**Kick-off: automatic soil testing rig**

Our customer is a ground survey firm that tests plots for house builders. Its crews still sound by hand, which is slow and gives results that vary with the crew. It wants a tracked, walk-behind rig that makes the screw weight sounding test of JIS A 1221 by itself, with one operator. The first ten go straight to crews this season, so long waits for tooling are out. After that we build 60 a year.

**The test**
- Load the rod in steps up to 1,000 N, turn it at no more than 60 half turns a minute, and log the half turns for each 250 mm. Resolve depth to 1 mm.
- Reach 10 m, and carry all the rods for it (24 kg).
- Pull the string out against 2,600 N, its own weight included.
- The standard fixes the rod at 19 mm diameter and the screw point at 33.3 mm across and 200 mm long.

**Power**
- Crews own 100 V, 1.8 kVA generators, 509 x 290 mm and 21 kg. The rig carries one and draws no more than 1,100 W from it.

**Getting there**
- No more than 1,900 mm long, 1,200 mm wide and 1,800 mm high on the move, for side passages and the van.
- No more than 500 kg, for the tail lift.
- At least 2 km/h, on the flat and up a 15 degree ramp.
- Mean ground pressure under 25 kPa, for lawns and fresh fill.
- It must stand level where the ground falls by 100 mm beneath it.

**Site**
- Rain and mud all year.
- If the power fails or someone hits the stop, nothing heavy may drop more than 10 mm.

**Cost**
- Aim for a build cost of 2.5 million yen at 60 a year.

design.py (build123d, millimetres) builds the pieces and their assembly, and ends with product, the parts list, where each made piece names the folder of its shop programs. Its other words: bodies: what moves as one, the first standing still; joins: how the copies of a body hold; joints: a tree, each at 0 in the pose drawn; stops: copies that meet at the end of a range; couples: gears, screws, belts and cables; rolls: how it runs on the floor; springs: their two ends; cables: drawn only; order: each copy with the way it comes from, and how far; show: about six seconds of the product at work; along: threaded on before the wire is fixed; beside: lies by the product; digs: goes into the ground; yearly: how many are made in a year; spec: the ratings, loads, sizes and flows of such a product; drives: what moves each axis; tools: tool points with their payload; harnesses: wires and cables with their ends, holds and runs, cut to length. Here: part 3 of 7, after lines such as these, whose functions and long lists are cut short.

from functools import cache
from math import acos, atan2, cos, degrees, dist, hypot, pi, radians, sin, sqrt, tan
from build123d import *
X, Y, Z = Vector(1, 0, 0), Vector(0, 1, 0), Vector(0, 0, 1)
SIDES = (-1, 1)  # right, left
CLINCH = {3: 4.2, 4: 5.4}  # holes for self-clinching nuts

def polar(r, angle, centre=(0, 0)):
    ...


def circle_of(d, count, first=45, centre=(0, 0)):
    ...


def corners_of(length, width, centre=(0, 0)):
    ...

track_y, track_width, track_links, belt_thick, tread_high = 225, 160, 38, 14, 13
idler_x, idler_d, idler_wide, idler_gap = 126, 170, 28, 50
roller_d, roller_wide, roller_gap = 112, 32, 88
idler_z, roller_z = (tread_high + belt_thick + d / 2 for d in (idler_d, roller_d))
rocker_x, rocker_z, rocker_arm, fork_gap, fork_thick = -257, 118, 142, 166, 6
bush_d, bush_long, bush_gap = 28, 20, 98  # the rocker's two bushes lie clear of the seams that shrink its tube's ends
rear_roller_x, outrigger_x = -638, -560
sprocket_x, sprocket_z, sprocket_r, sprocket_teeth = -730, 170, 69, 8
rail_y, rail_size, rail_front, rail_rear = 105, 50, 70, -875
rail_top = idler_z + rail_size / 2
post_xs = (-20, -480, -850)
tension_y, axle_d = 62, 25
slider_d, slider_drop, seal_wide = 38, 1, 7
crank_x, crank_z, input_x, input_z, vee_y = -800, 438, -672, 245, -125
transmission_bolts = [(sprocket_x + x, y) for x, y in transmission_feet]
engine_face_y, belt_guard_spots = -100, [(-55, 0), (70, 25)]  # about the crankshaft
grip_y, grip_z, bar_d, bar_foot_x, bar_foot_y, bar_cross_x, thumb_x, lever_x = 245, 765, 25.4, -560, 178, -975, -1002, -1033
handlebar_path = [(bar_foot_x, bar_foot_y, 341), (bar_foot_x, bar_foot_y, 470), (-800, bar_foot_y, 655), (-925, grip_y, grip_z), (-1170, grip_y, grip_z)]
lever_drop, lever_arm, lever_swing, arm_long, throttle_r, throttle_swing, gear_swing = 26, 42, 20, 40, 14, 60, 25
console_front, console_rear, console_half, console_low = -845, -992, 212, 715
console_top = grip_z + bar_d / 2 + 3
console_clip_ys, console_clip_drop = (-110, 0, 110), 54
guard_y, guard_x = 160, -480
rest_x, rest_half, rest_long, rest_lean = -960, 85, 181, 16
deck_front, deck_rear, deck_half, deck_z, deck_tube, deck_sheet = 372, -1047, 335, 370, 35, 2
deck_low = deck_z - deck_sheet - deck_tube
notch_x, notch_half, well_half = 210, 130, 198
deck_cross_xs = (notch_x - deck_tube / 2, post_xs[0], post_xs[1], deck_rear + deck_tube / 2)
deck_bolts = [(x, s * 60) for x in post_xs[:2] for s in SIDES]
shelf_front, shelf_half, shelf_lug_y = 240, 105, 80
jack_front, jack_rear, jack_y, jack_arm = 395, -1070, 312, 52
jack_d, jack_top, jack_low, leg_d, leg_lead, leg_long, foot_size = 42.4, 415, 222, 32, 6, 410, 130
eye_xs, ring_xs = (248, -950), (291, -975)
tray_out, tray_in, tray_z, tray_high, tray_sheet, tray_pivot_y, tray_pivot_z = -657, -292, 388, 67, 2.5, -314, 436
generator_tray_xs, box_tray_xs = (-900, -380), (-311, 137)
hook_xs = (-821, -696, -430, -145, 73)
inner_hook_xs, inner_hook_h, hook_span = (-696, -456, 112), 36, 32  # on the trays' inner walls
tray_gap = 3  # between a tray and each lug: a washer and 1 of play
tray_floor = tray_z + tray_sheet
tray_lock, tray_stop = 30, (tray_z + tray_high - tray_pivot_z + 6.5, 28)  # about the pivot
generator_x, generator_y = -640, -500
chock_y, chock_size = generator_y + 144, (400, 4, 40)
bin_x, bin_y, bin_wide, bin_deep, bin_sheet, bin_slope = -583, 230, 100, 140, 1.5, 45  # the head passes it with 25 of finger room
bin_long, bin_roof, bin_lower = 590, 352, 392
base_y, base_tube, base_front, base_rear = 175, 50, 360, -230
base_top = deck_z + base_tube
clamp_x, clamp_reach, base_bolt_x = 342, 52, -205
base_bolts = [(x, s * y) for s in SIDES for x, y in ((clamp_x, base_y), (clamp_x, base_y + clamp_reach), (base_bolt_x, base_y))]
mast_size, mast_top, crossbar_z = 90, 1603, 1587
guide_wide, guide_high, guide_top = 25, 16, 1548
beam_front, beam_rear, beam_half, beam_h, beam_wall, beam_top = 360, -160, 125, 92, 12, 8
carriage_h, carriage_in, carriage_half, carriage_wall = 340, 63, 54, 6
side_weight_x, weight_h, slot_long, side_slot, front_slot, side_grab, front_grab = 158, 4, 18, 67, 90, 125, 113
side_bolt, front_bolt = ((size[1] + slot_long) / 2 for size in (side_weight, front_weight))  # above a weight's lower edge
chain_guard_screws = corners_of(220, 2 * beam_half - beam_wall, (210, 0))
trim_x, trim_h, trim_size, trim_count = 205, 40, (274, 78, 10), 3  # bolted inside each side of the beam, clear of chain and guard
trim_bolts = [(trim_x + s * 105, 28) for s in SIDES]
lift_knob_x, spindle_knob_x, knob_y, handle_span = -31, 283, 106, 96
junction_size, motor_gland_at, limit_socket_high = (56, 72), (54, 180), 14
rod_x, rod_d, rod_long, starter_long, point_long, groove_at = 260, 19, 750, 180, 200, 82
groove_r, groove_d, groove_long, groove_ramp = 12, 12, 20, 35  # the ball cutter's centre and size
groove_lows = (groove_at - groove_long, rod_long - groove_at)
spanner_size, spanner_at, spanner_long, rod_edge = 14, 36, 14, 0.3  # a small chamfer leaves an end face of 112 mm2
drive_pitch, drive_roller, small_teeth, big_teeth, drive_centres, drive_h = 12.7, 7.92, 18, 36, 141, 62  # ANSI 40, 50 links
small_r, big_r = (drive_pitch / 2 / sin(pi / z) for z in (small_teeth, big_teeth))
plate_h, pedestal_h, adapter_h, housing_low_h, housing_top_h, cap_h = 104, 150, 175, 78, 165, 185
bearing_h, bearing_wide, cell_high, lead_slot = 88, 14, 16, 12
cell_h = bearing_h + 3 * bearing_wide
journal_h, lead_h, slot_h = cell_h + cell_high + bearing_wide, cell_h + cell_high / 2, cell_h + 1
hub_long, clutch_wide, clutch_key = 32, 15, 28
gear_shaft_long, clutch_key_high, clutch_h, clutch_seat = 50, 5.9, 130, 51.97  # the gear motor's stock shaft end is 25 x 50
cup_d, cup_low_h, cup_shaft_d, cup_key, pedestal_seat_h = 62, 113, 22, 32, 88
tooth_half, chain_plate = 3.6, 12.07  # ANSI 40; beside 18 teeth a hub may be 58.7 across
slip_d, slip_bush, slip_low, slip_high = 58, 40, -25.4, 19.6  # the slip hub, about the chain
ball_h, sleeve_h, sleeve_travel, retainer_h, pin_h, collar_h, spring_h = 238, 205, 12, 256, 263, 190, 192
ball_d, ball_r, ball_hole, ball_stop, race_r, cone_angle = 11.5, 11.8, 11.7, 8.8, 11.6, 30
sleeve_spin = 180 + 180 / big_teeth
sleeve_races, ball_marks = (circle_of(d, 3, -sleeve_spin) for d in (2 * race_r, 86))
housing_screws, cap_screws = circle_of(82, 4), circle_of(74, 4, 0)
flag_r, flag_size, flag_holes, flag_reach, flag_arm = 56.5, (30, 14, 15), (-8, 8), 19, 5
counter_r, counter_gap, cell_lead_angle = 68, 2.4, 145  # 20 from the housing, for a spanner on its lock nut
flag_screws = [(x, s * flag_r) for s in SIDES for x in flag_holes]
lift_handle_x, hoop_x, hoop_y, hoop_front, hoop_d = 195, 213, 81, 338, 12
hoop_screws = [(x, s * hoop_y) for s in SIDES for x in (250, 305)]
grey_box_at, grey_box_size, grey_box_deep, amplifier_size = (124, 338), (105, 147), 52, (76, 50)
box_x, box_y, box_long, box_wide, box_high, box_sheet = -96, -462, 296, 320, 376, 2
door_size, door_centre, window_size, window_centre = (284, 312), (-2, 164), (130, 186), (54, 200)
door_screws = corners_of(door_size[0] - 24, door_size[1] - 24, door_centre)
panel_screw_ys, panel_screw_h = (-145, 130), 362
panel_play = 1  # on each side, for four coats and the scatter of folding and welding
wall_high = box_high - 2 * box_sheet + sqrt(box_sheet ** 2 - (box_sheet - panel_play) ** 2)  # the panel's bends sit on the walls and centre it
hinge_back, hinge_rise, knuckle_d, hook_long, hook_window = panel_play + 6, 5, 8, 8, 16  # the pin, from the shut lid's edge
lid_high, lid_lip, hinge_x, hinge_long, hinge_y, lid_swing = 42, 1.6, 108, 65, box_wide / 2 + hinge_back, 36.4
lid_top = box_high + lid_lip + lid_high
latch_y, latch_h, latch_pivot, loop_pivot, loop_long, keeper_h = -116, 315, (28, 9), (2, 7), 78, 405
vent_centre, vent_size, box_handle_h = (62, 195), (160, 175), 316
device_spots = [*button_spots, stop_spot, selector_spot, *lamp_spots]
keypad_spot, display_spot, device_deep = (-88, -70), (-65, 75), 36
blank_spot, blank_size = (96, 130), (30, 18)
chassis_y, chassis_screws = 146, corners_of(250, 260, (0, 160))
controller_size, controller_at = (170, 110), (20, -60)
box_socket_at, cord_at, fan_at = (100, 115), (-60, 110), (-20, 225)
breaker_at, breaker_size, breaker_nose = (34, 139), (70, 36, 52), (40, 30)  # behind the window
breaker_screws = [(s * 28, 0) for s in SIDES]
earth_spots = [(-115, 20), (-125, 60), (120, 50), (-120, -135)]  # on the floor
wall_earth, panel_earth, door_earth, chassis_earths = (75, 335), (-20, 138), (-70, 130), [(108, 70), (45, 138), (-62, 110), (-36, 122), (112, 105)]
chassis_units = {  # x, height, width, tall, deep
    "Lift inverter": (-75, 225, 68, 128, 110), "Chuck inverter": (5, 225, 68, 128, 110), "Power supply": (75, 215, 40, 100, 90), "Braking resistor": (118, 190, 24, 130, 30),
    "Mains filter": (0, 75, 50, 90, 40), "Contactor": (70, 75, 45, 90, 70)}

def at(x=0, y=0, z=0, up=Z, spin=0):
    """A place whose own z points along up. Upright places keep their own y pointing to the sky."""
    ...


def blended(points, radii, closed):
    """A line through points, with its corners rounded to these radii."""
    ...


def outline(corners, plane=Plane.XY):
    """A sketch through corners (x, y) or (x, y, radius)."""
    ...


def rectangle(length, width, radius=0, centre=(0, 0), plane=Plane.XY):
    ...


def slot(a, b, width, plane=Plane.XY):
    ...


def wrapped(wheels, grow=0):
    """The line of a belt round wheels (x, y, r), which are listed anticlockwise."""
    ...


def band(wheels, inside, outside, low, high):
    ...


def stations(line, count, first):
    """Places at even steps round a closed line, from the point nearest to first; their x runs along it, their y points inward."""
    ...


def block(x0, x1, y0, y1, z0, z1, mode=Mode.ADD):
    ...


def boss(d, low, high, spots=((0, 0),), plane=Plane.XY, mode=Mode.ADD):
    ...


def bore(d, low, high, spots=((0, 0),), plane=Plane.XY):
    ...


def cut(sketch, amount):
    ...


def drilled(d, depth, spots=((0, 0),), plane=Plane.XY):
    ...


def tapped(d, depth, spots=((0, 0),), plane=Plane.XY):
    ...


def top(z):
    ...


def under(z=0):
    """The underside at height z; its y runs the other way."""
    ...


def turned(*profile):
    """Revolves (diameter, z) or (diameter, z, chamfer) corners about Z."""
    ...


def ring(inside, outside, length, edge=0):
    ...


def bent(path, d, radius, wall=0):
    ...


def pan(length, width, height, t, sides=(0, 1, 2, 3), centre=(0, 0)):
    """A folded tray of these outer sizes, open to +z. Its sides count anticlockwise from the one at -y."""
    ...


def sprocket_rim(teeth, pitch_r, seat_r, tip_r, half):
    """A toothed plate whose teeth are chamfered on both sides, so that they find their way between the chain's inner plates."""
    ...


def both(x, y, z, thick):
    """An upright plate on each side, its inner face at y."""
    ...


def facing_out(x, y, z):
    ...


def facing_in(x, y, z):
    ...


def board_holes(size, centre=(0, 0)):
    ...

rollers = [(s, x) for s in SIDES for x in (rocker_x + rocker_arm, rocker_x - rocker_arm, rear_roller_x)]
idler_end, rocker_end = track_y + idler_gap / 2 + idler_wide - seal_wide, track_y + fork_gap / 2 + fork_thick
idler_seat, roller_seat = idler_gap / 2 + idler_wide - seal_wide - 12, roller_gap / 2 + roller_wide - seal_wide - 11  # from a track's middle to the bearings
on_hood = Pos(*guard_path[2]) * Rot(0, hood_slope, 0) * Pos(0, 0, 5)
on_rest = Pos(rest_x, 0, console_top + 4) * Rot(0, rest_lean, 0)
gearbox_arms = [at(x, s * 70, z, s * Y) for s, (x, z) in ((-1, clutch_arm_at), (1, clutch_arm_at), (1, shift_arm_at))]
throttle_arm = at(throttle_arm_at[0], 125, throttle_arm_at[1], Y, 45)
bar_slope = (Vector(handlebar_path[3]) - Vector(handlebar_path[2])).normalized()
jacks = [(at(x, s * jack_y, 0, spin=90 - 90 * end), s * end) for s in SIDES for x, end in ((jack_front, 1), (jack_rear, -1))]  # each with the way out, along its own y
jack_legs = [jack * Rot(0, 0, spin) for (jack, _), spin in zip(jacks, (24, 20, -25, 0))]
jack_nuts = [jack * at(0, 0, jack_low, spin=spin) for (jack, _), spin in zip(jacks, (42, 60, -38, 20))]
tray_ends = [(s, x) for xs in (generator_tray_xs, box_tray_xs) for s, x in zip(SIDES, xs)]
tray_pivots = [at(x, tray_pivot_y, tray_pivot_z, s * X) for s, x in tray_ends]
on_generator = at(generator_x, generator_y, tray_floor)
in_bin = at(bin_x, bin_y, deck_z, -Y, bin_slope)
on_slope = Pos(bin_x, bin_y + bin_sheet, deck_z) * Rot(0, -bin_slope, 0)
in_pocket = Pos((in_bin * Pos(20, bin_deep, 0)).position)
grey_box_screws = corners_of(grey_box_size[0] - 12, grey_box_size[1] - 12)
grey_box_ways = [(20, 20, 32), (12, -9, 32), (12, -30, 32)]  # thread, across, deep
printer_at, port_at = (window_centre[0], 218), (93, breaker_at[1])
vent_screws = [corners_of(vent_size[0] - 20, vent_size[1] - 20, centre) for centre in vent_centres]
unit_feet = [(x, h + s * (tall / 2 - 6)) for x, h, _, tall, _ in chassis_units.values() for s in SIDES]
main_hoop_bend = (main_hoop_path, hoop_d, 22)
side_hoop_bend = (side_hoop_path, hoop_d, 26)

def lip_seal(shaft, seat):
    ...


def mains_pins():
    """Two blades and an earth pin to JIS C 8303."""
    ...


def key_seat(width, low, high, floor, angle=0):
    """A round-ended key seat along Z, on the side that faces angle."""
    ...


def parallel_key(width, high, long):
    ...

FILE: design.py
def make_inner_clutch_key():
    with BuildPart() as part:
        block(0, clutch_key_high, -4, 4, 0, clutch_key)  # ground down for the clutches' shallow keyway
    return part.part


def make_slip_hub_key():
    with BuildPart() as part:
        parallel_key(6, 6, cup_key)
    return part.part


def make_slip_hub():
    with BuildPart() as part:
        turned((cup_shaft_d + 0.02, slip_low), (36, slip_low, 1), (36, 0.4 - tooth_half), (slip_bush, 0.4 - tooth_half), (slip_bush, tooth_half), (slip_d, tooth_half), (slip_d, slip_high, 1), (cup_shaft_d + 0.02, slip_high, 0.5))
        block(0, 13.8, -3, 3, slip_low, slip_high, Mode.SUBTRACT)
    return part.part


def make_slip_hub_nut():
    with BuildPart() as part:
        turned((36, -tooth_half), (slip_d, -tooth_half), (slip_d, -12), (slip_d - 2, -12), (slip_d - 2, -17), (36, -17))
        extrude(hexagon(46, -17), -7)
        bore(36, slip_low, 0)
    return part.part


def make_clutch_cap():
    with BuildPart() as part:
        ring(8.4, 32, 3)
    return part.part


def make_motor_sprocket():
    with BuildPart() as part:
        sprocket_rim(small_teeth, small_r, drive_roller / 2 + 0.15, small_r + 3.2, tooth_half)  # a ground plate between the slip hub's linings
        bore(slip_bush + 0.05, -tooth_half, tooth_half)
    return part.part


def make_chuck_sprocket():
    with BuildPart() as part:
        sprocket_rim(big_teeth, big_r, drive_roller / 2 + 0.15, big_r + 3.4, tooth_half)
        turned((0, -hub_long), (56, -hub_long, 1), (56, 0), (0, 0))
        bore(35.02, -hub_long, 4)
        bore(5.5, -4, 4, flag_screws)
        block(0, 20.8, -5, 5, -hub_long, 4, Mode.SUBTRACT)  # keyway to DIN 6885-1
    return part.part


def make_turn_flag():
    with BuildPart() as part:
        extrude(rectangle(*flag_size[:2]), flag_size[2])  # one pulse for each half turn; between the flags the nearest steel is three ranges from the switch
        block(-flag_size[0] / 2, flag_size[0] / 2, 0, flag_reach, flag_size[2] - flag_arm, flag_size[2])  # it reaches out over the chain
        bore(5, 0, flag_size[2], [(x, 0) for x in flag_holes])
    return part.part


def make_drive_chain():
    with BuildPart() as part:
        wheels = [(0, 0, big_r), (-drive_centres, 0, small_r)]
        for z in (-7, 4):
            band(wheels, -chain_plate / 2, chain_plate / 2, z, z + 3)
        boss(drive_roller, -4, 4, [tuple(p.position)[:2] for p in stations(wrapped(wheels), 50, (big_r, 0))])
    return part.part


def make_chain_guard():
    with BuildPart() as part:
        extrude(rectangle(beam_front - carriage_half - 4, 2 * beam_half - 2, 4, ((beam_front + carriage_half) / 2, 0)), 2)  # closes the beam from below
        bore(rod_d + 7, 0, 2, [(rod_x, 0)])
        bore(5.5, 0, 2, chain_guard_screws)
    return part.part


def make_trim_weight():
    with BuildPart() as part:
        extrude(rectangle(*trim_size[:2], 8, (trim_x, trim_h)), trim_size[2])
        bore(9, 0, trim_size[2], trim_bolts)
        for s in SIDES:  # room for the tips of the side weight's screws
            cut(slot((side_weight_x + s * side_slot, weight_h + side_bolt), (side_weight_x + s * side_slot, beam_h), 13), trim_size[2])
    return part.part


def make_turn_counter():
    with BuildPart() as part:
        boss(12, drive_h + tooth_half + flag_size[2] + counter_gap - plate_h, 18)
        extrude(hexagon(17), 4)
    return part.part


# ---- Chuck
def make_chuck_housing():
    with BuildPart() as part:
        low, high, seat = housing_low_h - plate_h, housing_top_h - plate_h, bearing_h - plate_h - 0.2  # end float, so that the screws can't preload the load cell
        # The angular bearings stand free of the bore and bear straight on the load cell; the roller bearings outside them take the chain's pull.
        free_low, free_high = bearing_h + bearing_wide - plate_h - 0.5, cell_h - plate_h + 0.5
        turned((55, low, 0.5), (69.95, low, 1), (69.95, 0), (96, 0, 0.5), (96, high, 0.5), (62, high, 0.8), (62, free_high), (62.6, free_high), (62.6, free_low), (62, free_low),
               (62, seat), (52, seat), (52, low + 7), (55, low + 7))  # bearing seats 62 H7
        tapped(6, 12, housing_screws, under())
        tapped(5, 12, cap_screws, top(high))
        cut(slot((0, 0), polar(60, cell_lead_angle), lead_slot, top(slot_h - plate_h)), high)  # open above, for the load cell's lead
    return part.part


def make_pressure_plate():
    with BuildPart() as part:
        high = cap_h - housing_top_h
        turned((52, -5, 0.5), (61.95, -5, 0.5), (61.95, 0), (96, 0, 0.5), (96, high, 5), (55, high, 0.5), (55, high - 7), (52, high - 7))
        bore(5.5, 0, high, cap_screws)
        bore(10, high - 6, high, cap_screws)
    return part.part


def make_load_cell():
    with BuildPart() as part:
        turned((44, 2), (61.9, 2), (61.9, 14), (44, 14))
        for low, first in ((0, 0), (14, 60)):  # three pads below, three supports above
            for k in range(3):
                add(Rot(0, 0, first + 120 * k) * Solid.revolve(rectangle(3.4, 2, 0, (29.2, low + 1), Plane.XZ).face(), 30, Axis.Z))
        boss(lead_slot - 0.4, 28, 36, [(0, cell_high / 2)], Plane.YZ)  # the lead's boss keeps it from turning
    return part.part


def make_cell_spacer():
    with BuildPart() as part:
        ring(35.05, 42, cell_high, 0.4)
    return part.part


def make_lead_seal():
    with BuildPart() as part:
        block(-lead_slot / 2 - 0.3, lead_slot / 2 + 0.3, slot_h - lead_h, housing_top_h - lead_h, 0, 5)
        bore(4, 0, 5)
    return part.part


def make_roller_bearing_outer():
    with BuildPart() as part:
        ring(42.05, 62, bearing_wide, 0.6)
    return part.part


def make_roller_bearing_inner():
    with BuildPart() as part:
        ring(35, 42, bearing_wide, 0.5)
    return part.part


def make_angular_bearing_outer():
    with BuildPart() as part:
        ring(44.05, 62, bearing_wide, 0.6)
    return part.part


def make_angular_bearing_inner():
    with BuildPart() as part:
        ring(35, 44, bearing_wide, 1.2)
    return part.part


def make_lower_seal():
    with BuildPart() as part:
        lip_seal(42, 55)
    return part.part


def make_upper_seal():
    with BuildPart() as part:
        lip_seal(42, 55)
    return part.part


def make_seal_sleeve():
    with BuildPart() as part:
        ring(35.05, 42, bearing_h - drive_h - tooth_half, 0.6)
    return part.part


def make_chuck_shaft():
    with BuildPart() as part:
        nut, end = drive_h - hub_long, retainer_h + 14
        turned((19.5, nut - 12), (30, nut - 12, 1.2), (30, nut - 2.5), (27.6, nut - 2.5), (27.6, nut + 1), (35, nut + 1, 0.8), (35, journal_h), (42, journal_h), (42, collar_h, 0.5), (33.95, collar_h),
               (33.95, pin_h - 2.1), (30, pin_h - 2.1), (30, pin_h + 2.1), (33.95, pin_h + 2.1), (33.95, end, 0.8), (19.5, end))  # thread M30 x 1.5, journal 35 k5
        for k in range(3):
            drilled(ball_hole, 20 - ball_stop, plane=Plane(at(*polar(20, 120 * k), ball_h, (*polar(1, 120 * k), 0))))  # the drill's cone keeps the ball from falling inward
        key_seat(10, nut + 3, nut + 3 + hub_long, 12.5, 180 / big_teeth)  # DIN 6885-1, 5 deep
        key_seat(5, sleeve_h + 18, sleeve_h + 28, 14, sleeve_spin)
    return part.part


def make_sprocket_key():
    with BuildPart() as part:
        parallel_key(10, 8, hub_long)
    return part.part


def make_sleeve_key():
    with BuildPart() as part:
        parallel_key(5, 5, 10)
    return part.part


def make_shaft_nut():
    with BuildPart() as part:
        ring(30, 45, 9, 0.8)
        with PolarLocations(22.5, 4):
            Box(4, 5, 20, mode=Mode.SUBTRACT)
    return part.part


def make_chuck_sleeve():
    with BuildPart() as part:
        high, land = retainer_h - sleeve_h, ball_h + 3 - sleeve_h
        skirt = cap_h + sleeve_travel - sleeve_h  # it runs on the sleeve guide, and stops on the pressure plate
        cone = (42.4 - 34.05) / 2 / tan(radians(cone_angle))
        turned((50.1, skirt, 0.5), (60, skirt, 0.5), (60, 10), (100, 10, 1), (100, 15, 1), (60, 15), (60, 24, 2), (52, 24), (52, high, 1), (42.4, high), (42.4, land + cone), (34.05, land), (34.05, 17, 0.5), (50.1, 17))
        bore(groove_d, 17, high, sleeve_races)  # races that hug the balls
        drilled(4, 0.8, ball_marks, top(15))
        block(0, 19.4, -2.55, 2.55, skirt, high, Mode.SUBTRACT)
    return part.part

def make_sleeve_guide():
    with BuildPart() as part:
        floor = spring_h - collar_h
        turned((42.05, -3.5), (50, -3.5, 0.5), (50, 16, 0.8), (43, 16), (43, floor), (34.3, floor), (34.3, 0), (42.05, 0))  # the sleeve's second land, 40 below the balls
    return part.part


def make_sleeve_spring():
    with BuildPart() as part:
        ring(36, 41, sleeve_h + 17 - spring_h)
    return part.part


def make_chuck_ball():
    with BuildPart() as part:
        Sphere(ball_d / 2)
    return part.part


def make_retainer():
    with BuildPart() as part:
        pin = pin_h - retainer_h
        turned((34.1, 0, 0.5), (50, 0, 0.5), (50, pin - 2.1), (45, pin - 2.1), (45, pin + 2.1), (50, pin + 2.1), (50, 19, 3), (21, 19, 0.8), (21, 14), (34.1, 14))
        bore(4.1, -30, 30, [(s * 17, pin) for s in SIDES], Plane.YZ)
    return part.part


def make_keeper_ring():
    with BuildPart() as part:
        Torus(24, 1.5)
    return part.part


def make_hoop_foot():
    with BuildPart() as part:
        extrude(rectangle(hoop_front - hoop_x + 24, 24, 5, ((hoop_front - hoop_x) / 2, 0)), 4)
        bore(6.6, 0, 4, [(x - hoop_x, 0) for x, _ in hoop_screws[:2]])
    return part.part


def make_main_hoop():
    with BuildPart() as part:
        bent(*main_hoop_bend)
    return part.part


def make_side_hoop():
    with BuildPart() as part:
        bent(*side_hoop_bend)
    return part.part


def make_hoop_rung():
    with BuildPart() as part:
        boss(10, 0, 2 * hoop_y - hoop_d)
    return part.part


# ---- Sounding tools
def spanner_flats(long):
    return [(spanner_at, spanner_at + spanner_long), (long - spanner_at - spanner_long, long - spanner_at)]


def rod_blank(long):
    """19 mm bar with an M14 socket and a pair of spanner flats at each end."""
    turned((0, 0), (rod_d, 0, rod_edge), (rod_d, long, rod_edge), (0, long))
    tapped(14, 24, plane=under())
    tapped(14, 20, plane=top(long))
    for low, high in spanner_flats(long):
        for s in SIDES:
            block(s * spanner_size / 2, s * rod_d, -rod_d, rod_d, low, high, Mode.SUBTRACT)


def groove_path(low):
    """The ball cutter's way, as (radius, z): down a ramp, along the groove and up a ramp, which pushes the freed ball out."""
    run = 5 / tan(radians(groove_ramp))
    return [(groove_r + 5, low - run), (groove_r, low), (groove_r, low + groove_long), (groove_r + 5, low + groove_long + run)]


def make_sounding_rod():
    with BuildPart() as part:
        rod_blank(rod_long)
        for low in groove_lows:
            way = [Vector(r, 0, z) for r, z in groove_path(low)]
            cutter = Face(Wire.make_circle(groove_d / 2, Plane(way[0], x_dir=Y, z_dir=way[1] - way[0])))
            groove = Solid.sweep(cutter, Wire.make_polygon(way, close=False), transition=Transition.ROUND)
            add([Rot(0, 0, 120 * k) * groove for k in range(3)], mode=Mode.SUBTRACT)  # for the chuck's balls, 3.5 deep
    return part.part


def make_starter_rod():
    with BuildPart() as part:
        rod_blank(starter_long)
    return part.part


def make_joint_screw():
    with BuildPart() as part:
        turned((0, -20), (14, -20, 1.5), (14, 20, 1.5), (0, 20))
    return part.part


def make_screw_point():
    with BuildPart() as part:
        across = [2, 7, 12, 16, 20, 23, 26, 28.5, 30.5, 32, 33, 33.3, 32.5, 31, 29, 27, 25]
        loft([outline(circle_of(d, 4, 22.5 * k), top(11 * k)).face() for k, d in enumerate(across)])
        turned((0, 170), (17, 170), (rod_d, 177), (rod_d, point_long), (14, point_long), (14, point_long + 20, 1.5), (0, point_long + 20))
    return part.part


def make_ground_plate():
    with BuildPart() as part:
        extrude(rectangle(110, 110, 18), 8)
        bore(36, 0, 8)
        cut([slot(polar(38, 45 + 90 * k), polar(52, 45 + 90 * k), 12) for k in range(4)], 8)
    return part.part


# ---- Control box
def make_box_front():
    with BuildPart() as part:
        extrude(outline([(2 - box_long / 2, -box_wide / 2), (box_long / 2, -box_wide / 2, 4), (box_long / 2, box_wide / 2 - 2), (box_long / 2 - 2, box_wide / 2 - 2), (box_long / 2 - 2, 2 - box_wide / 2, 2), (2 - box_long / 2, 2 - box_wide / 2)]), wall_high)
        face, side = Plane.XZ.offset(box_wide / 2), Plane.YZ.offset(box_long / 2)
        cut(outline([(-120, 32, 8), (116, 32, 8), (116, 100, 8), (-20, 100, 8), (-20, 296, 8), (-120, 296, 8)], face), -2)  # service opening
        cut(rectangle(84, 104, 2, printer_at, face), -2)
        bore(22.3, -2, 0, [port_at], face)
        cut(rectangle(breaker_nose[0] + 1, breaker_nose[1] + 1, 1, breaker_at, face), -2)
        bore(4.5, -2, 0, [(breaker_at[0] + x, breaker_at[1]) for x, _ in breaker_screws], face)
        bore(CLINCH[4], -2, 0, door_screws, face)
        bore(CLINCH[4], -2, 0, [(y, panel_screw_h) for y in panel_screw_ys] + [(latch_y, latch_h + s * 10) for s in SIDES] + vent_screws[0], side)
        bore(6.6, -2, 0, [(s * handle_span / 2, box_handle_h) for s in SIDES], side)
        cut([slot((10, 170 + 14 * k), (110, 170 + 14 * k), 6, side) for k in range(7)], -2)  # air outlet
    return part.part


def make_box_back():
    with BuildPart() as part:
        extrude(outline([(box_long / 2, box_wide / 2), (-box_long / 2, box_wide / 2, 4), (-box_long / 2, -box_wide / 2), (2 - box_long / 2, -box_wide / 2), (2 - box_long / 2, box_wide / 2 - 2, 2), (box_long / 2, box_wide / 2 - 2)]), wall_high)
        side = Plane.YZ.offset(-box_long / 2)
        bore(7.1, 0, 2, chassis_screws, Plane.XZ.offset(-box_wide / 2))
        bore(4, 0, 2, [wall_earth], side)
        cut(rectangle(52, 35, 3, box_socket_at, side), 2)  # size 6B cut-out
        bore(16.2, 0, 2, [cord_at], side)
        bore(CLINCH[4], 0, 2, [(y, panel_screw_h) for y in panel_screw_ys] + [(latch_y, latch_h + s * 10) for s in SIDES] + corners_of(70, 32, box_socket_at) + corners_of(50, 50, fan_at) + vent_screws[1], side)
        bore(6.6, 0, 2, [(s * handle_span / 2, box_handle_h) for s in SIDES], side)
        cut([slot((fan_at[0] - 16, fan_at[1] + 10 * k), (fan_at[0] + 16, fan_at[1] + 10 * k), 6, side) for k in range(-2, 3)], 2)  # air inlet
    return part.part


def make_box_floor():
    with BuildPart() as part:
        extrude(rectangle(box_long - 4, box_wide - 4, 2.5), box_sheet)
        bore(4.2, 0, box_sheet, board_holes(controller_size, controller_at) + [(controller_at[0], controller_at[1])])
        bore(4, 0, box_sheet, earth_spots)
    return part.part


def make_box_foot():
    with BuildPart() as part:
        turned((0, -6), (16.8, -6), (20, 0), (0, 0))
    return part.part


def make_vent_hood():
    with BuildPart() as part:
        pan(*vent_size, 12, 1.5, (1, 2, 3))
        bore(4.5, 0, 1.5, corners_of(vent_size[0] - 20, vent_size[1] - 20))
    return part.part


def make_filter_mat():
    with BuildPart() as part:
        block(1.5 - vent_size[0] / 2, vent_size[0] / 2 - 1.5, 15 - vent_size[1] / 2, 30 - vent_size[1] / 2, 1.5, 12)  # in the hood's mouth
    return part.part


def make_box_door():
    with BuildPart() as part:
        flip = lambda spots: [(-x, h) for x, h in spots]
        pan(*door_size, 12, 1.5, centre=flip([door_centre])[0])
        cut(rectangle(window_size[0] - 16, window_size[1] - 22, 4, flip([window_centre])[0]), 1.5)
        bore(4.5, 0, 1.5, flip(door_screws))
        bore(4, 0, 1.5, flip([door_earth]))
    return part.part


def make_door_seal():
    with BuildPart() as part:
        extrude(rectangle(door_size[0] - 6, door_size[1] - 6), 10.5)  # open below, to drain
        cut(rectangle(door_size[0] - 15, door_size[1], 0, (0, -7.5)), 10.5)
    return part.part


def make_printer_window():
    with BuildPart() as part:
        extrude(rectangle(*window_size, 3), 3)
    return part.part


def make_window_hinge():
    with BuildPart() as part:
        block(-10, 10, -14, -2, 0, 2)
        for s in SIDES:
            block(s * 4, s * 10, -4.5, -2, 0, 5)
            boss(5, s * 4, s * 10, [(-2, 5)], Plane.YZ)
        boss(2, -4, 4, [(-2, 5)], Plane.YZ)
    return part.part


def make_hinge_leaf():
    with BuildPart() as part:
        block(-10, 10, 1.5, 12, 3, 5)
        block(-3.9, 3.9, -2, 2, 3, 5)
        boss(5, -3.9, 3.9, [(-2, 5)], Plane.YZ)
        bore(2.1, -4, 4, [(-2, 5)], Plane.YZ)
    return part.part


def make_window_knob():
    with BuildPart() as part:
        turned((0, 0), (12, 0), (12, 2), (7, 3), (7, 6), (12, 7), (12, 10, 1), (0, 10))
    return part.part


def make_door_spacer():
    with BuildPart() as part:
        ring(5, 8, 10.5)
    return part.part


def make_panel():
    with BuildPart() as part:
        flip = lambda spots: [(x, -y) for x, y in spots]
        pan(*(size + 2 * (box_sheet + panel_play) for size in (box_long, box_wide)), 22, box_sheet)
        bore(22.3, 0, box_sheet, flip(device_spots))  # IEC 60947-5-1 mounting holes
        bore(4, 0, box_sheet, flip([panel_earth]))
        cut(rectangle(70, 100, 2, *flip([keypad_spot])), box_sheet)
        cut(rectangle(116, 76, 2, *flip([display_spot])), box_sheet)
        cut(rectangle(*blank_size, 2, *flip([blank_spot])), box_sheet)
        bore(7, -box_long, box_long, [(-y, box_high - panel_screw_h) for y in panel_screw_ys], Plane.YZ)
    return part.part


def knuckle(k):
    """Where one of a hinge's five knuckles begins and ends along X."""
    play = 0.8 * (k % 2)
    return hinge_long * (k / 5 - 0.5) + play, hinge_long * (k / 5 - 0.3) - play


def make_panel_hinge():
    with BuildPart() as part:
        block(-hinge_long / 2, hinge_long / 2, -4, -2, -68, -hook_window)
        for k in (0, 2, 4):
            boss(knuckle_d, *knuckle(k), plane=Plane.YZ)
            block(*knuckle(k), -4, -2, -hook_window, -1)
        boss(4, -hinge_long / 2, hinge_long / 2, plane=Plane.YZ)  # its riveted pin
    return part.part


def make_lid_bumper():
    with BuildPart() as part:
        high = hinge_back + hinge_rise
        turned((0, -high), (16.8, -high), (20, 0), (0, 0))
    return part.part


def make_box_lid():
    with BuildPart() as part:
        pan(box_long, box_wide, lid_high, 1.5)  # shut, it stands on its trim on the panel, 10 above the stop button
        bore(CLINCH[4], -box_long, box_long, [(s * 6 - latch_y, lid_top - keeper_h) for s in SIDES], Plane.YZ)
    return part.part


def make_lid_hinge():
    with BuildPart() as part:
        block(-hinge_long / 2, hinge_long / 2, -hinge_back, 2 - hinge_back, -34, -hinge_rise)
        for k in (1, 3):  # open hooks
            boss(knuckle_d, *knuckle(k), plane=Plane.YZ)
            block(*knuckle(k), -hook_long, 0, -hinge_rise, knuckle_d / 2)
            cut(slot((0, 0), (-2 * hook_long, 0), 4.3, Plane.YZ.offset(knuckle(k)[0])), hinge_long / 5)
    return part.part


def make_lid_trim():
    with BuildPart() as part:
        extrude(rectangle(box_long + 2, box_wide + 2, 1, plane=top(lid_high - 6)), 6 + lid_lip)
        cut(rectangle(box_long - 10, box_wide - 10, 2), 2 * lid_high)
        cut(rectangle(box_long, box_wide) - rectangle(box_long - 3, box_wide - 3), lid_high)
    return part.part


def make_lid_keeper():
    with BuildPart() as part:
        seat = latch_h + loop_pivot[0] + loop_long - 1.5 - keeper_h
        extrude(outline([(-11, 6, 3), (-11, -6), (-6, seat - 3), (6, seat - 3), (11, -6), (11, 6, 3)]), 2)
        extrude(outline([(seat - 3, 2), (seat - 3, 11, 3), (seat + 4, 11), (seat + 4, 9), (seat, 9, 1.5), (seat, 2)], Plane.YZ), 6, both=True)
        bore(4.5, 0, 2, [(s * 6, 0) for s in SIDES])
    return part.part


def make_key_clip():
    with BuildPart() as part:
        extrude(rectangle(32, 14, 5), 1)
        block(-5, 5, -5, 5, 0, 12)
        block(-4, 4, -5, 5, 2, 12, Mode.SUBTRACT)
    return part.part


def make_hexagon_key():
    with BuildPart() as part:
        sweep(outline(circle_of(8 / cos(pi / 6), 6, 90), Plane.XZ.offset(-42)), blended([(0, 42), (0, -66), (-24, -66)], [0, 10, 0], closed=False))
    return part.part


def make_lid_latch():
    with BuildPart() as part:
        extrude(rectangle(22, 56, 4, (0, 9)), 2)
        for s in SIDES:
            block(s * 8.1, s * 10, latch_pivot[0] - 5, latch_pivot[0] + 5, 2, 13)
        boss(3, -9, 9, [latch_pivot], Plane.YZ)
        bore(4.5, 0, 2, [(0, s * 10) for s in SIDES])
    return part.part


def make_latch_lever():
    with BuildPart() as part:
        extrude(outline([(-28, 8), (-18, 2), (24, 2), (33, 6), (33, 13, 3), (0, 14, 20), (-28, 10)], Plane.YZ), 8, both=True)
        bore(3.1, -8, 8, [latch_pivot, loop_pivot], Plane.YZ)  # the loop pulls 2 past centre
        bore(9, 2, 15, [(0, s * 10) for s in SIDES])
    return part.part


def make_latch_loop():
    with BuildPart() as part:
        bent([(x, y, 0) for x, y in ((-4, 0), (-12, 0), (-12, -loop_long), (12, -loop_long), (12, 0), (4, 0))], 3, 3)
    return part.part


def panel_device(d, high):
    """A 22 mm panel device: bezel and head above the panel, threaded barrel and contacts below."""
    turned((0, -device_deep), (19, -device_deep, 1), (19, -16), (22, -16, 0.6), (22, 0), (30, 0), (30, high - 8), (d, high - 8), (d, high, 3), (0, high))


def make_push_button():
    with BuildPart() as part:
        panel_device(28, 20)
    return part.part


def make_start_button():
    with BuildPart() as part:
        panel_device(28, 20)
    return part.part


def make_stop_button():
    with BuildPart() as part:
        panel_device(38, 32)
    return part.part


def make_selector():
    with BuildPart() as part:
        panel_device(28, 12)
        extrude(slot((-11, 0), (11, 0), 8, top(12)), 14)
    return part.part


def make_pilot_lamp():
    with BuildPart() as part:
        panel_device(26, 14)
        turned((22, 0), (52, 0), (52, 4, 1.5), (22, 4))
    return part.part


def snap_in(length, width, rim, high, deep):
    """A unit that snaps into a cut-out in 2 mm sheet."""
    extrude(rectangle(length + 2 * rim, width + 2 * rim, 4), high)
    extrude(rectangle(length - 0.4, width - 0.4, 2), -deep)
    extrude(outline([(-length / 2 - 0.5, -2), (length / 2 + 0.5, -2), (length / 2 - 1, -8), (1 - length / 2, -8)], Plane.XZ), 8, both=True)


def make_keypad():
    with BuildPart() as part:
        snap_in(70, 100, 10, 2, 14)
        with Locations((0, 0, 2.5)), GridLocations(18, 20, 4, 5):
            Box(14, 15, 1)
    return part.part


def make_display():
    with BuildPart() as part:
        snap_in(116, 76, 8, 3, 22)
        cut(rectangle(104, 60, 2, plane=top(2.5)), 1)
        for s in SIDES:
            boss(6, s * 34, s * 54, [(42, 4)], Plane.YZ)
        block(-56, -40, -46, -38, 3, 9)  # the flap's tab
    return part.part


def make_panel_blank():
    with BuildPart() as part:
        snap_in(*blank_size, 2, 3, 9)
        extrude(rectangle(blank_size[0] - 2, blank_size[1] - 2, 2), 5)
    return part.part


def make_printer():
    with BuildPart() as part:
        snap_in(84, 104, 5, 6, 50)
        cut(rectangle(62, 4, 1, (0, 25), top(2)), 4)
    return part.part


def make_data_port():
    with BuildPart() as part:
        turned((0, -24), (19, -24), (19, -16), (22, -16, 0.6), (22, 0), (29, 0), (29, 4, 1), (0, 4))
        cut(rectangle(12.5, 5.2, plane=top(-5)), 9)  # USB-A
    return part.part


def make_ring_nut():
    with BuildPart() as part:
        extrude(outline(circle_of(30, 8)), 5)
        bore(22, 0, 5)
    return part.part


def make_chassis():
    with BuildPart() as part:
        extrude(rectangle(274, 284, 5, (0, 160)), 4)
        bore(5.5, 0, 4, chassis_screws)
        bore(4, 0, 4, unit_feet + chassis_earths)
    return part.part


def chassis_unit(name):
    """A unit's case, with a screw lug above and below."""
    _, _, wide, tall, deep = chassis_units[name]
    extrude(rectangle(wide, tall, 2), 4)
    extrude(rectangle(wide, tall - 24, 2), deep)
    bore(4.5, 0, 4, [(0, s * (tall / 2 - 6)) for s in SIDES])


def make_lift_inverter():
    with BuildPart() as part:
        chassis_unit("Lift inverter")
        cut(rectangle(40, 16, 1, (0, 36), top(109)), 1)
    return part.part


def make_chuck_inverter():
    with BuildPart() as part:
        chassis_unit("Chuck inverter")
        cut(rectangle(40, 16, 1, (0, 36), top(109)), 1)
    return part.part


def make_power_supply():
    with BuildPart() as part:
        chassis_unit("Power supply")
    return part.part


def make_braking_resistor():
    with BuildPart() as part:
        chassis_unit("Braking resistor")
    return part.part


def make_breaker():
    with BuildPart() as part:
        extrude(rectangle(*breaker_size[:2], 2), -breaker_size[2])  # its terminals are at the back, inside the box
        extrude(rectangle(*breaker_nose, 1), 4)
        block(-14, 2, -4, 4, 4, 12)  # toggle
        boss(7, 4, 6, [(12, 0)])  # test button
        bore(4, -10, 0, breaker_screws)
    return part.part


def make_mains_filter():
    with BuildPart() as part:
        chassis_unit("Mains filter")
    return part.part


def make_contactor():
    with BuildPart() as part:
        chassis_unit("Contactor")
    return part.part


def make_fan():
    with BuildPart() as part:
        extrude(rectangle(60, 60, 4), 25)
        bore(56, 0, 22)
        cut([outline([polar(16, 90 * k + 12), polar(28, 90 * k + 7), polar(30, 90 * k + 45), polar(28, 90 * k + 83), polar(16, 90 * k + 78)]) for k in range(4)], 25)
        boss(28, 2, 25)
        bore(4.5, 0, 25, corners_of(50, 50))
    return part.part


# ---- Boards, sockets and plugs
def bare_board(size):
    extrude(rectangle(*size, 2), 1.6)
    bore(3.2, 0, 1.6, board_holes(size))


def make_controller_board():
    with BuildPart() as part:
        bare_board(controller_size)
        bore(3.2, 0, 1.6)
    return part.part


def make_junction_board():
    with BuildPart() as part:
        bare_board(junction_size)
    return part.part


def make_amplifier_board():
    with BuildPart() as part:
        bare_board(amplifier_size)
    return part.part


def make_board_pillar():
    with BuildPart() as part:
        extrude(outline(circle_of(6.3, 6, 0)), 8)
        boss(3, -6, 0)
        bore(3, 2, 8)
    return part.part


def make_terminal_box():
    with BuildPart() as part:
        extrude(rectangle(*grey_box_size, 6), grey_box_deep)
        cut(rectangle(grey_box_size[0] - 6, grey_box_size[1] - 8, 4, plane=top(3)), grey_box_deep)
        boss(11, 3, grey_box_deep, grey_box_screws)
        boss(7, 3, 11, board_holes(amplifier_size, (0, 40)))
        bore(4, grey_box_deep - 12, grey_box_deep, grey_box_screws)
        bore(3, 4, 11, board_holes(amplifier_size, (0, 40)))
        bore(5.5, 0, 3, corners_of(52, 40, (0, -18)))
        cut(rectangle(45, 19, 2, (0, -18)), 3)
        for d, x, z in grey_box_ways:
            bore(d, 68, 75, [(x, z)], Plane.XZ)
    return part.part


def make_terminal_lid():
    with BuildPart() as part:
        extrude(rectangle(*grey_box_size, 6), 7)
        fillet(part.edges().group_by(Axis.Z)[-1], 1.5)
        bore(4.5, 0, 7, grey_box_screws)
        bore(8.5, 4, 7, grey_box_screws)
    return part.part


def gland(d, cable, thread=6):
    turned((cable + 1, -thread), (d, -thread), (d, 0), (d + 3, 0), (d + 3, 16, 2), (cable, 16), (cable, 8), (cable + 1, 8))
    extrude(outline(circle_of(1.15 * (d + 4), 6, 0)) - Face(Wire.make_circle(d / 2)), 4)


def make_lead_gland():
    with BuildPart() as part:
        gland(12, 4.2)
    return part.part


def make_conduit_gland():
    with BuildPart() as part:
        gland(20, 16)
    return part.part


def make_motor_gland():
    with BuildPart() as part:
        gland(12, 6.6, 8)
    return part.part


def make_motor_gland_nut():
    with BuildPart() as part:
        extrude(outline(circle_of(19.6, 6, 0)), 5)
        bore(12, 0, 5)
    return part.part


def make_cord_gland():
    with BuildPart() as part:
        gland(16, 9, 8)
    return part.part


def make_cord_gland_nut():
    with BuildPart() as part:
        extrude(outline(circle_of(25.4, 6, 0)), 5)
        bore(16, 0, 5)
    return part.part


def make_tie_mount():
    with BuildPart() as part:
        extrude(rectangle(19, 19, 2), 1.5)
        block(-4.5, 4.5, -3, 3, 0, 5)
        block(-2.2, 2.2, -3, 3, 1.5, 3.5, Mode.SUBTRACT)
    return part.part


def make_earth_screw():
    with BuildPart() as part:
        add(standard("ISO4762 M4x10").moved(Pos(0, 0, 0.8)))
        turned((0, 0), (8, 0), (8, 0.8), (0, 0.8))  # captive toothed washer
    return part.part


def make_panel_screw():
    with BuildPart() as part:
        shoulder = box_sheet + panel_play  # it tightens on the box's wall, and doesn't draw the panel's flange in
        turned((0, -shoulder - 6), (4, -shoulder - 6, 0.5), (4, -shoulder), (6, -shoulder), (6, 0), (9, 0), (9, 0.5), (8, 1.2), (4, 2.4), (0, 2.4))
        cut(hexagon(2.5, 0.4), 3)
    return part.part


def make_mains_plug():
    with BuildPart() as part:
        turned((0, 0), (34, 0), (34, 30, 5), (0, 30))
        boss(16, 0, 38, [(0, 17)], Plane.XZ)
        extrude(mains_pins(), -16)
    return part.part


def bulkhead_housing():
    """Heavy-duty connector housing of size 6B, with its locking lever."""
    extrude(rectangle(80, 43, 4), 4)
    extrude(rectangle(60, 43, 4), 26)
    extrude(rectangle(50, 33, 3), -8)
    for x in (-31.2, 29.8):
        extrude(slot((0, 13), (-29, 24), 8, Plane.YZ.offset(x)), 1.4)
    boss(7, -30, 30, [(-29, 24)], Plane.YZ)
    cut(rectangle(52, 35, 3, plane=top(16)), 10)
    bore(4.5, 0, 4, corners_of(70, 32))


def make_main_socket():
    with BuildPart() as part:
        bulkhead_housing()
    return part.part


def make_main_inlet():
    with BuildPart() as part:
        bulkhead_housing()
    return part.part


def make_inlet_cover():
    with BuildPart() as part:
        extrude(rectangle(60, 43, 6, (0, -25.5), Plane.YZ), 8, both=True)
        block(-1.5, 1.5, -4, 4, -5, 0)
        boss(6, -37.5, 37.5, [(0, -25.5)], Plane.XZ)
    return part.part


def make_head_plug():
    with BuildPart() as part:
        extrude(rectangle(52, 35, 3), -10)
        extrude(rectangle(60, 43, 6), 58)
        extrude(outline(circle_of(42, 6, 0), top(58)), 10)
        turned((0, 68), (36, 68), (36, 86, 4), (0, 86))
    return part.part


def make_box_plug():
    with BuildPart() as part:
        extrude(rectangle(52, 35, 3), -10)
        extrude(rectangle(60, 43, 6), 62)
        boss(36, -56, -30, [(0, 38)], Plane.YZ)
    return part.part


def make_round_socket():
    with BuildPart() as part:
        extrude(rectangle(36, 36, 4), 3)
        boss(23.5, -8, 0)
        boss(26, 3, 20)
        bore(21, 8, 20)
        bore(3.2, 0, 3, corners_of(28, 28))
    return part.part


def make_round_plug():
    with BuildPart() as part:
        turned((0, -12), (21, -12), (21, 0), (34, 0, 1), (34, 14, 1), (30, 14), (30, 44), (24, 46), (24, 58, 1), (0, 58))
    return part.part


def make_limit_socket():
    with BuildPart() as part:
        turned((0, -8), (16, -8, 0.8), (16, 0), (14, 0), (14, limit_socket_high, 0.5), (0, limit_socket_high))
        extrude(hexagon(19), 4)
    return part.part


# ---- Standard parts
HEXAGON = {4: (7, 2.8, 3.2), 5: (8, 3.5, 4.7), 6: (10, 4, 5.2), 8: (13, 5.3, 6.8), 10: (16, 6.4, 8.4), 12: (18, 7.5, 10.8)}  # across flats, head, nut
KEY = {3: 2.5, 4: 3, 5: 4, 6: 5, 8: 6, 10: 8}
BEARING = {6001: (12, 17.1, 28, 8), 6002: (15, 20.4, 32, 9), 6004: (20, 27, 42, 12), 6005: (25, 32, 47, 12), 6202: (15, 21.4, 35, 11), 6908: (40, 47, 62, 12)}  # bore, inner ring, outside, width


def hexagon(flats, z=0):
    return outline(circle_of(flats / cos(pi / 6), 6, 0), top(z))


@cache
def standard(name):
    """A screw, nut, pin or press-in part by its name, such as "ISO4762 M6x20"."""
    kind, size = name.split()
    d, long = [*map(float, size.lstrip("M").split("x")), 0][:2]
    shank = [(0, -long), (d, -long, 0.12 * min(d, 5)), (d, 0)]
    with BuildPart() as part:
        if kind == "ISO4017":
            turned(*shank, (0, 0))
            extrude(hexagon(HEXAGON[d][0]), HEXAGON[d][1])
        elif kind == "ISO4762":
            turned(*shank, (1.5 * d + 1, 0), (1.5 * d + 1, d, d / 10), (0, d))
            cut(hexagon(KEY[d], 0.45 * d), d)
        elif kind == "ISO7380":
            wide = min(1.9 * d, 10.5)
            turned(*shank, (wide, 0), (wide, 0.08 * d), (0.9 * wide, 0.22 * d), (0.45 * wide, 0.55 * d), (0, 0.55 * d))
            cut(hexagon(KEY[d - 1], 0.2 * d), d)
        elif kind == "ISO10642":
            turned(*shank[:2], (d, -0.62 * d), (2.24 * d, 0), (0, 0))
            cut(hexagon(KEY[d - 1]), -0.4 * d)
        elif kind == "ISO4026":
            turned(*shank, (0, 0))
            cut(hexagon(d / 2), -0.45 * d)
        elif kind in ("ISO4032", "ISO4035", "ISO7040"):
            high = d / 2 if kind == "ISO4035" else HEXAGON[d][2]
            extrude(hexagon(HEXAGON[d][0]), high)
            if kind == "ISO7040":
                boss(1.4 * d, high, high + 0.3 * d)
            bore(d, 0, 2 * d)
        elif kind == "DIN315":
            turned((0, 0), (2 * d, 0), (1.6 * d, 1.3 * d), (0, 1.3 * d))
            wing = [(0.7 * d, 0.45 * d), (0.95 * d, 0.45 * d), (1.9 * d, 1.2 * d), (2.5 * d, 2.3 * d), (1.7 * d, 2.6 * d), (0.7 * d, 1.3 * d)]
            for s in SIDES:
                extrude(outline([(s * x, z) for x, z in wing], Plane.XZ), 0.2 * d, both=True)
            bore(d, 0, 2 * d)
        elif kind == "ISO7089":
            ring(1.05 * d, 2 * d, d / 5)
        elif kind == "CLINCH":
            wide, high = {3: (6.3, 1.5), 4: (7.9, 2)}[d]
            turned((d, -0.9), (CLINCH[d], -0.9), (CLINCH[d], 0), (wide, 0), (wide, high), (d, high))
        elif kind == "STANDOFF":
            ring(d, {3: 4.2, 5: 7.1}[d], long)
        else:
            turned((0, 0), (d, 0, *([d / 10] if kind == "ISO2338" else [])), (d, long, d / 10), (0, long))
    return part.part


@cache
def bearing_ring(number, outer):
    inside, between, outside, wide = BEARING[number]
    with BuildPart() as part:
        ring(*((between + 0.6, outside) if outer else (inside, between)), wide, 0.3)
    return part.part


# ---- Where the copies of each piece stand
places = {}
# Track frame
places["Frame rail"] = [at(rail_rear, s * rail_y, idler_z, X) for s in SIDES]
places["Rail sleeve"] = [at(x, y, rail_top - rail_size) for x, y in transmission_bolts]
places["Outrigger"] = [at(outrigger_x, track_y + fork_gap / 2, rail_top + 20, -Y)]
places["Frame post"] = [at(x, s * rail_y, rail_top) for s in SIDES for x in post_xs]
places["Front bearer"] = [at(post_xs[0], 0, deck_low - 8)]
places["Engine bed"] = [at(0, 0, deck_low - 8)]
places["Outer fork"] = both(rear_roller_x, track_y + fork_gap / 2, roller_z, fork_thick)
places["Inner fork"] = both(rear_roller_x, track_y - fork_gap / 2 - fork_thick, roller_z, fork_thick)
places["Tension lug"] = [at(rail_front - 20, s * tension_y, idler_z, X) for s in SIDES]
places["Idler slider"] = [at(idler_x, s * rail_y, idler_z - slider_drop, X) for s in SIDES]
places["Idler axle"] = [at(idler_x, 0, idler_z, -Y)]
places["Rocker axle"] = [at(rocker_x, 0, rocker_z, -Y)]
places["Bearing spacer"] = facing_in(idler_x, track_y + idler_seat, idler_z)
places["Rocker spacer"] = facing_out(rocker_x, rail_y + rail_size / 2, rocker_z)
places["Axle cap"] = facing_out(idler_x, idler_end, idler_z)
places["Rocker cap"] = facing_out(rocker_x, rocker_end + 0.5, rocker_z)
# Running gear
places["Idler wheel"] = [at(idler_x, s * track_y + k * (idler_gap + idler_wide) / 2, idler_z, k * Y, 18) for s in SIDES for k in SIDES]
places["Idler sleeve"] = [at(idler_x, s * track_y, idler_z, -Y) for s in SIDES]
places["Roller wheel"] = [at(x, s * track_y + k * (roller_gap + roller_wide) / 2, roller_z, -k * Y) for s, x in rollers for k in SIDES]
places["Roller sleeve"] = [at(x, s * track_y, roller_z, -Y) for s, x in rollers]
places["Roller axle"] = [at(x, s * track_y, roller_z, -Y) for s, x in rollers]
places["Roller seal"] = [at(x, s * track_y + k * (roller_gap / 2 + roller_wide), roller_z, -k * Y) for s, x in rollers for k in SIDES]
places["Idler seal"] = [at(idler_x, s * track_y + k * (idler_gap / 2 + idler_wide), idler_z, -k * Y) for s in SIDES for k in SIDES]
places["Rocker plate"] = [at(rocker_x, s * track_y + y, rocker_z, -Y) for s in SIDES for y in (-fork_gap / 2, fork_gap / 2 + fork_thick)]
places["Rocker tube"] = [at(rocker_x, s * track_y, rocker_z, -Y) for s in SIDES]
places["Rocker bush"] = [at(rocker_x, s * track_y + k * bush_gap / 2, rocker_z, k * Y) for s in SIDES for k in SIDES]
places["Grease nipple"] = [at(rocker_x, s * track_y, rocker_z + 19) for s in SIDES]
places["Track sprocket"] = [at(sprocket_x, s * track_y, sprocket_z, -Y) for s in SIDES]
places["Sprocket cap"] = facing_out(sprocket_x, track_y + 20, sprocket_z)
places["Track"] = [at(0, s * track_y, 0, -Y) for s in SIDES]
# Engine and transmission
places["Transmission"] = [at(sprocket_x, 0, sprocket_z)]
places["Drive axle"] = [at(sprocket_x, -40, sprocket_z, -Y), at(sprocket_x, 40, sprocket_z, Y, 180)]
places["Input pulley"] = [at(input_x, vee_y, input_z, -Y)]
places["Gearbox arm"] = [places["Transmission"][0] * arm for arm in gearbox_arms]
places["Engine"] = [at(crank_x, 0, crank_z)]
places["Fuel tank"] = [at(crank_x, 0, crank_z)]
places["Recoil starter"] = [at(crank_x, 125, crank_z, Y)]
places["Throttle arm"] = [places["Engine"][0] * throttle_arm]
places["Engine pulley"] = [at(crank_x, vee_y, crank_z, -Y)]
places["Vee belt"] = [at(0, vee_y, 0, -Y)]
places["Guard pillar"] = [at(crank_x + x, engine_face_y, crank_z + z, -Y) for x, z in belt_guard_spots]
places["Belt guard"] = [at(crank_x, engine_face_y - 41.5, crank_z, Y)]
# Handlebars, console and engine guard
places["Right handlebar"] = [at()]
places["Left handlebar"] = [at()]
places["Handlebar tie"] = [at(bar_cross_x, grip_y - bar_d / 2, grip_z, -Y)]
places["Rivet nut"] = [at(bar_cross_x, s * 170, grip_z + bar_d / 2) for s in SIDES]
places["Handlebar foot"] = [at(bar_foot_x, s * bar_foot_y, deck_low) for s in SIDES]
places["Grip"] = [at(handlebar_path[-1][0], s * grip_y, grip_z, -X) for s in SIDES]
places["Lever bracket"] = [at(lever_x, s * grip_y, grip_z) for s in SIDES]
places["Steering lever"] = [at(lever_x, s * grip_y, grip_z - lever_drop) for s in SIDES]
places["Throttle bracket"] = [at(thumb_x, -grip_y, grip_z)]
places["Throttle lever"] = places["Throttle bracket"]
places["Gear bracket"] = [at(thumb_x, grip_y, grip_z)]
places["Gear lever"] = places["Gear bracket"]
places["Engine stop"] = [at(*(Vector(handlebar_path[2]) + 50 * bar_slope), bar_slope)]
places["Console"] = [Pos(console_front - 32, 0, console_top) * Rot(0, 180, 0)]
places["Cable clip"] = [at(console_front - 3, y, console_top - console_clip_drop, -X) for y in console_clip_ys]
places["Guard rod"] = [at(0, s * guard_y, 0) for s in SIDES]
places["Guard foot"] = [at(guard_x, s * guard_y, deck_z, spin=90) for s in SIDES]
places["Engine hood"] = [on_hood]
places["Cable saddle"] = [on_hood * at(-90, 50, 2)]
places["Rest foot"] = [at(rest_x, 0, console_top)]
places["Rest post"] = [on_rest * at(0, s * rest_half, 0) for s in SIDES]
places["Rest rung"] = [on_rest * at(0, rest_half - 12.5, 95, -Y)]
places["Rest bar"] = [on_rest * at(0, 0, rest_long)]
places["Wing screw"] = [at(x, s * 300, deck_z + 58 + jack_d) for s in SIDES for x in ring_xs] + [on_rest * at(0, 130, rest_long + 4)] + [pivot * at(0, tray_lock, tray_gap + 6) for pivot in tray_pivots[1::2]]
# Deck
places["Deck plate"] = [at(0, 0, deck_z - deck_sheet)]
places["Deck side"] = [at(deck_rear, s * (deck_half - deck_tube / 2), deck_low + deck_tube / 2, X) for s in SIDES]
places["Deck cross"] = [at(x, deck_half - deck_tube, deck_low + deck_tube / 2, -Y) for x in deck_cross_xs]
places["Base bearer"] = [at(base_bolt_x, deck_half - deck_tube, deck_low + deck_tube / 2, -Y)]
places["Nose tie"] = facing_out(clamp_x, notch_half + 3, deck_low + deck_tube / 2)
places["Deck sleeve"] = [at(x, y, deck_low) for x, y in deck_bolts + sorted(base_bolts)]
places["Deck nose"] = [at(deck_front, s * notch_half, deck_low + deck_tube / 2, -X, 90 + 90 * s) for s in SIDES]

places["Deck shelf"] = [at(0, 0, deck_low - 6)]
places["Shelf lug"] = facing_in(notch_x + 4, shelf_lug_y + 6, deck_low - 40)
places["Eye plate"] = [at(x, s * deck_half, deck_low, s * Y) for s in SIDES for x in eye_xs]
places["Lashing loop"] = [at(272, s * (deck_half - 12), deck_low, -Z) for s in SIDES]
places["Ring post"] = [at(x, s * 300, deck_z) for s in SIDES for x in ring_xs]
places["Pole ring"] = [at(x - 17, s * 300, deck_z + 58 + jack_d / 2, X) for s in SIDES for x in ring_xs]
places["Jack lug"] = [jack * at(-jack_arm, way * 6, z, way * Y, spin) for jack, way in jacks for z, spin in ((deck_z + 23, 0), (deck_low - 23, 180))]
places["Tray lug"] = [at(x + s * (tray_gap + 3) - 3, tray_pivot_y, tray_pivot_z, X) for s, x in tray_ends]
places["Tray arm"] = [at(x - s * 15 - 10, tray_pivot_y, deck_z, X) for s, x in tray_ends]
places["Rack hoop"] = [at(18, y, deck_z) for y in (262, 322)]
places["Rack rail"] = [at(-90, y, deck_z + 42, X) for y in (262, 322)]
# Rod bin: x runs up its slope
places["Bin side"] = [in_bin * at(0, 0, -z) for z in (bin_sheet, bin_wide + 2 * bin_sheet)]
places["Apron side"] = places["Bin side"]
places["Bin floor"] = [on_slope]
places["Bin roof"] = [on_slope * at(0, 0, bin_deep - bin_sheet)]
places["Bin apron"] = [on_slope * at(bin_deep, 0, -bin_deep)]
places["Bin handle"] = [on_slope * at(bin_long - 80, bin_wide / 2, 0, -Z)]
places["Bin trim"] = [in_bin]
places["Apron trim"] = [in_bin]
places["Pocket side"] = [in_pocket * at(0, y, 0, -Y) for y in (bin_sheet, bin_wide + 2 * bin_sheet)]
places["Pocket back"] = [in_pocket * Pos(0, bin_sheet + bin_wide, 0) * Rot(0, 0, 180) * Rot(0, -45, 0)]
places["Pocket front"] = [in_pocket * at(84 - bin_sheet, bin_sheet, 84, X)]
# Jacks
places["Jack tube"] = [jack * at(0, 0, jack_low) for jack, _ in jacks]
places["Jack ear"] = [jack * at(-jack_arm, 6, z, -Y, 90) for jack, _ in jacks for z in (deck_z + 23, deck_low - 23)]
places["Jack leg"] = jack_legs
places["Jack nut"] = jack_nuts
places["Jack keeper"] = [jack * at(0, 4, jack_low, -Y) for jack, _ in jacks]
places["Locking pin"] = [at(eye_xs[0] - 13, s * (deck_half + 12), deck_low - 63) for s in SIDES]
# Trays, generator and straps
places["Generator tray"] = [at(generator_tray_xs[0], tray_out, tray_z)]
places["Box tray"] = [at(box_tray_xs[0], tray_out, tray_z)]
places["Strap hook"] = [at(x, tray_out + 30, tray_floor, -Z, 90) for x in hook_xs] + [at(x, tray_in - tray_sheet, tray_z + inner_hook_h, Y, 90) for x in inner_hook_xs]
places["Tray chock"] = [at(generator_x, chock_y, tray_floor)]
places["Generator"] = [on_generator]
places["Generator front"] = [on_generator]
places["Generator back"] = [on_generator]
places["Fuel cap"] = [on_generator * at(150, 0, 357)]
places["Starter grip"] = [on_generator * at(133, -116, 172, -Y)]
places["Engine switch"] = [on_generator * at(128, -139, 80, -Y)]
places["Generator strap"] = [on_generator]
places["Cross strap"] = [on_generator]
# Mast and base
places["Base tube"] = [at(base_rear, s * base_y, deck_z + base_tube / 2, X) for s in SIDES]
places["Crush sleeve"] = [at(x, s * base_y, deck_z) for s in SIDES for x in (clamp_x, base_bolt_x)]
places["Base tie"] = [at(207, base_y - base_tube / 2, base_top - 19, -Y)]
places["Base plate"] = [at(0, 0, base_top - 15)]
places["Mast"] = [at(0, 0, base_top)]
places["Mast cap"] = [at(0, 0, mast_top)]
places["Mast rail"] = [at(0, s * (mast_size + guide_high) / 2, base_top) for s in SIDES]
places["Crossbar"] = [at(0, 0, crossbar_z, -Y)]
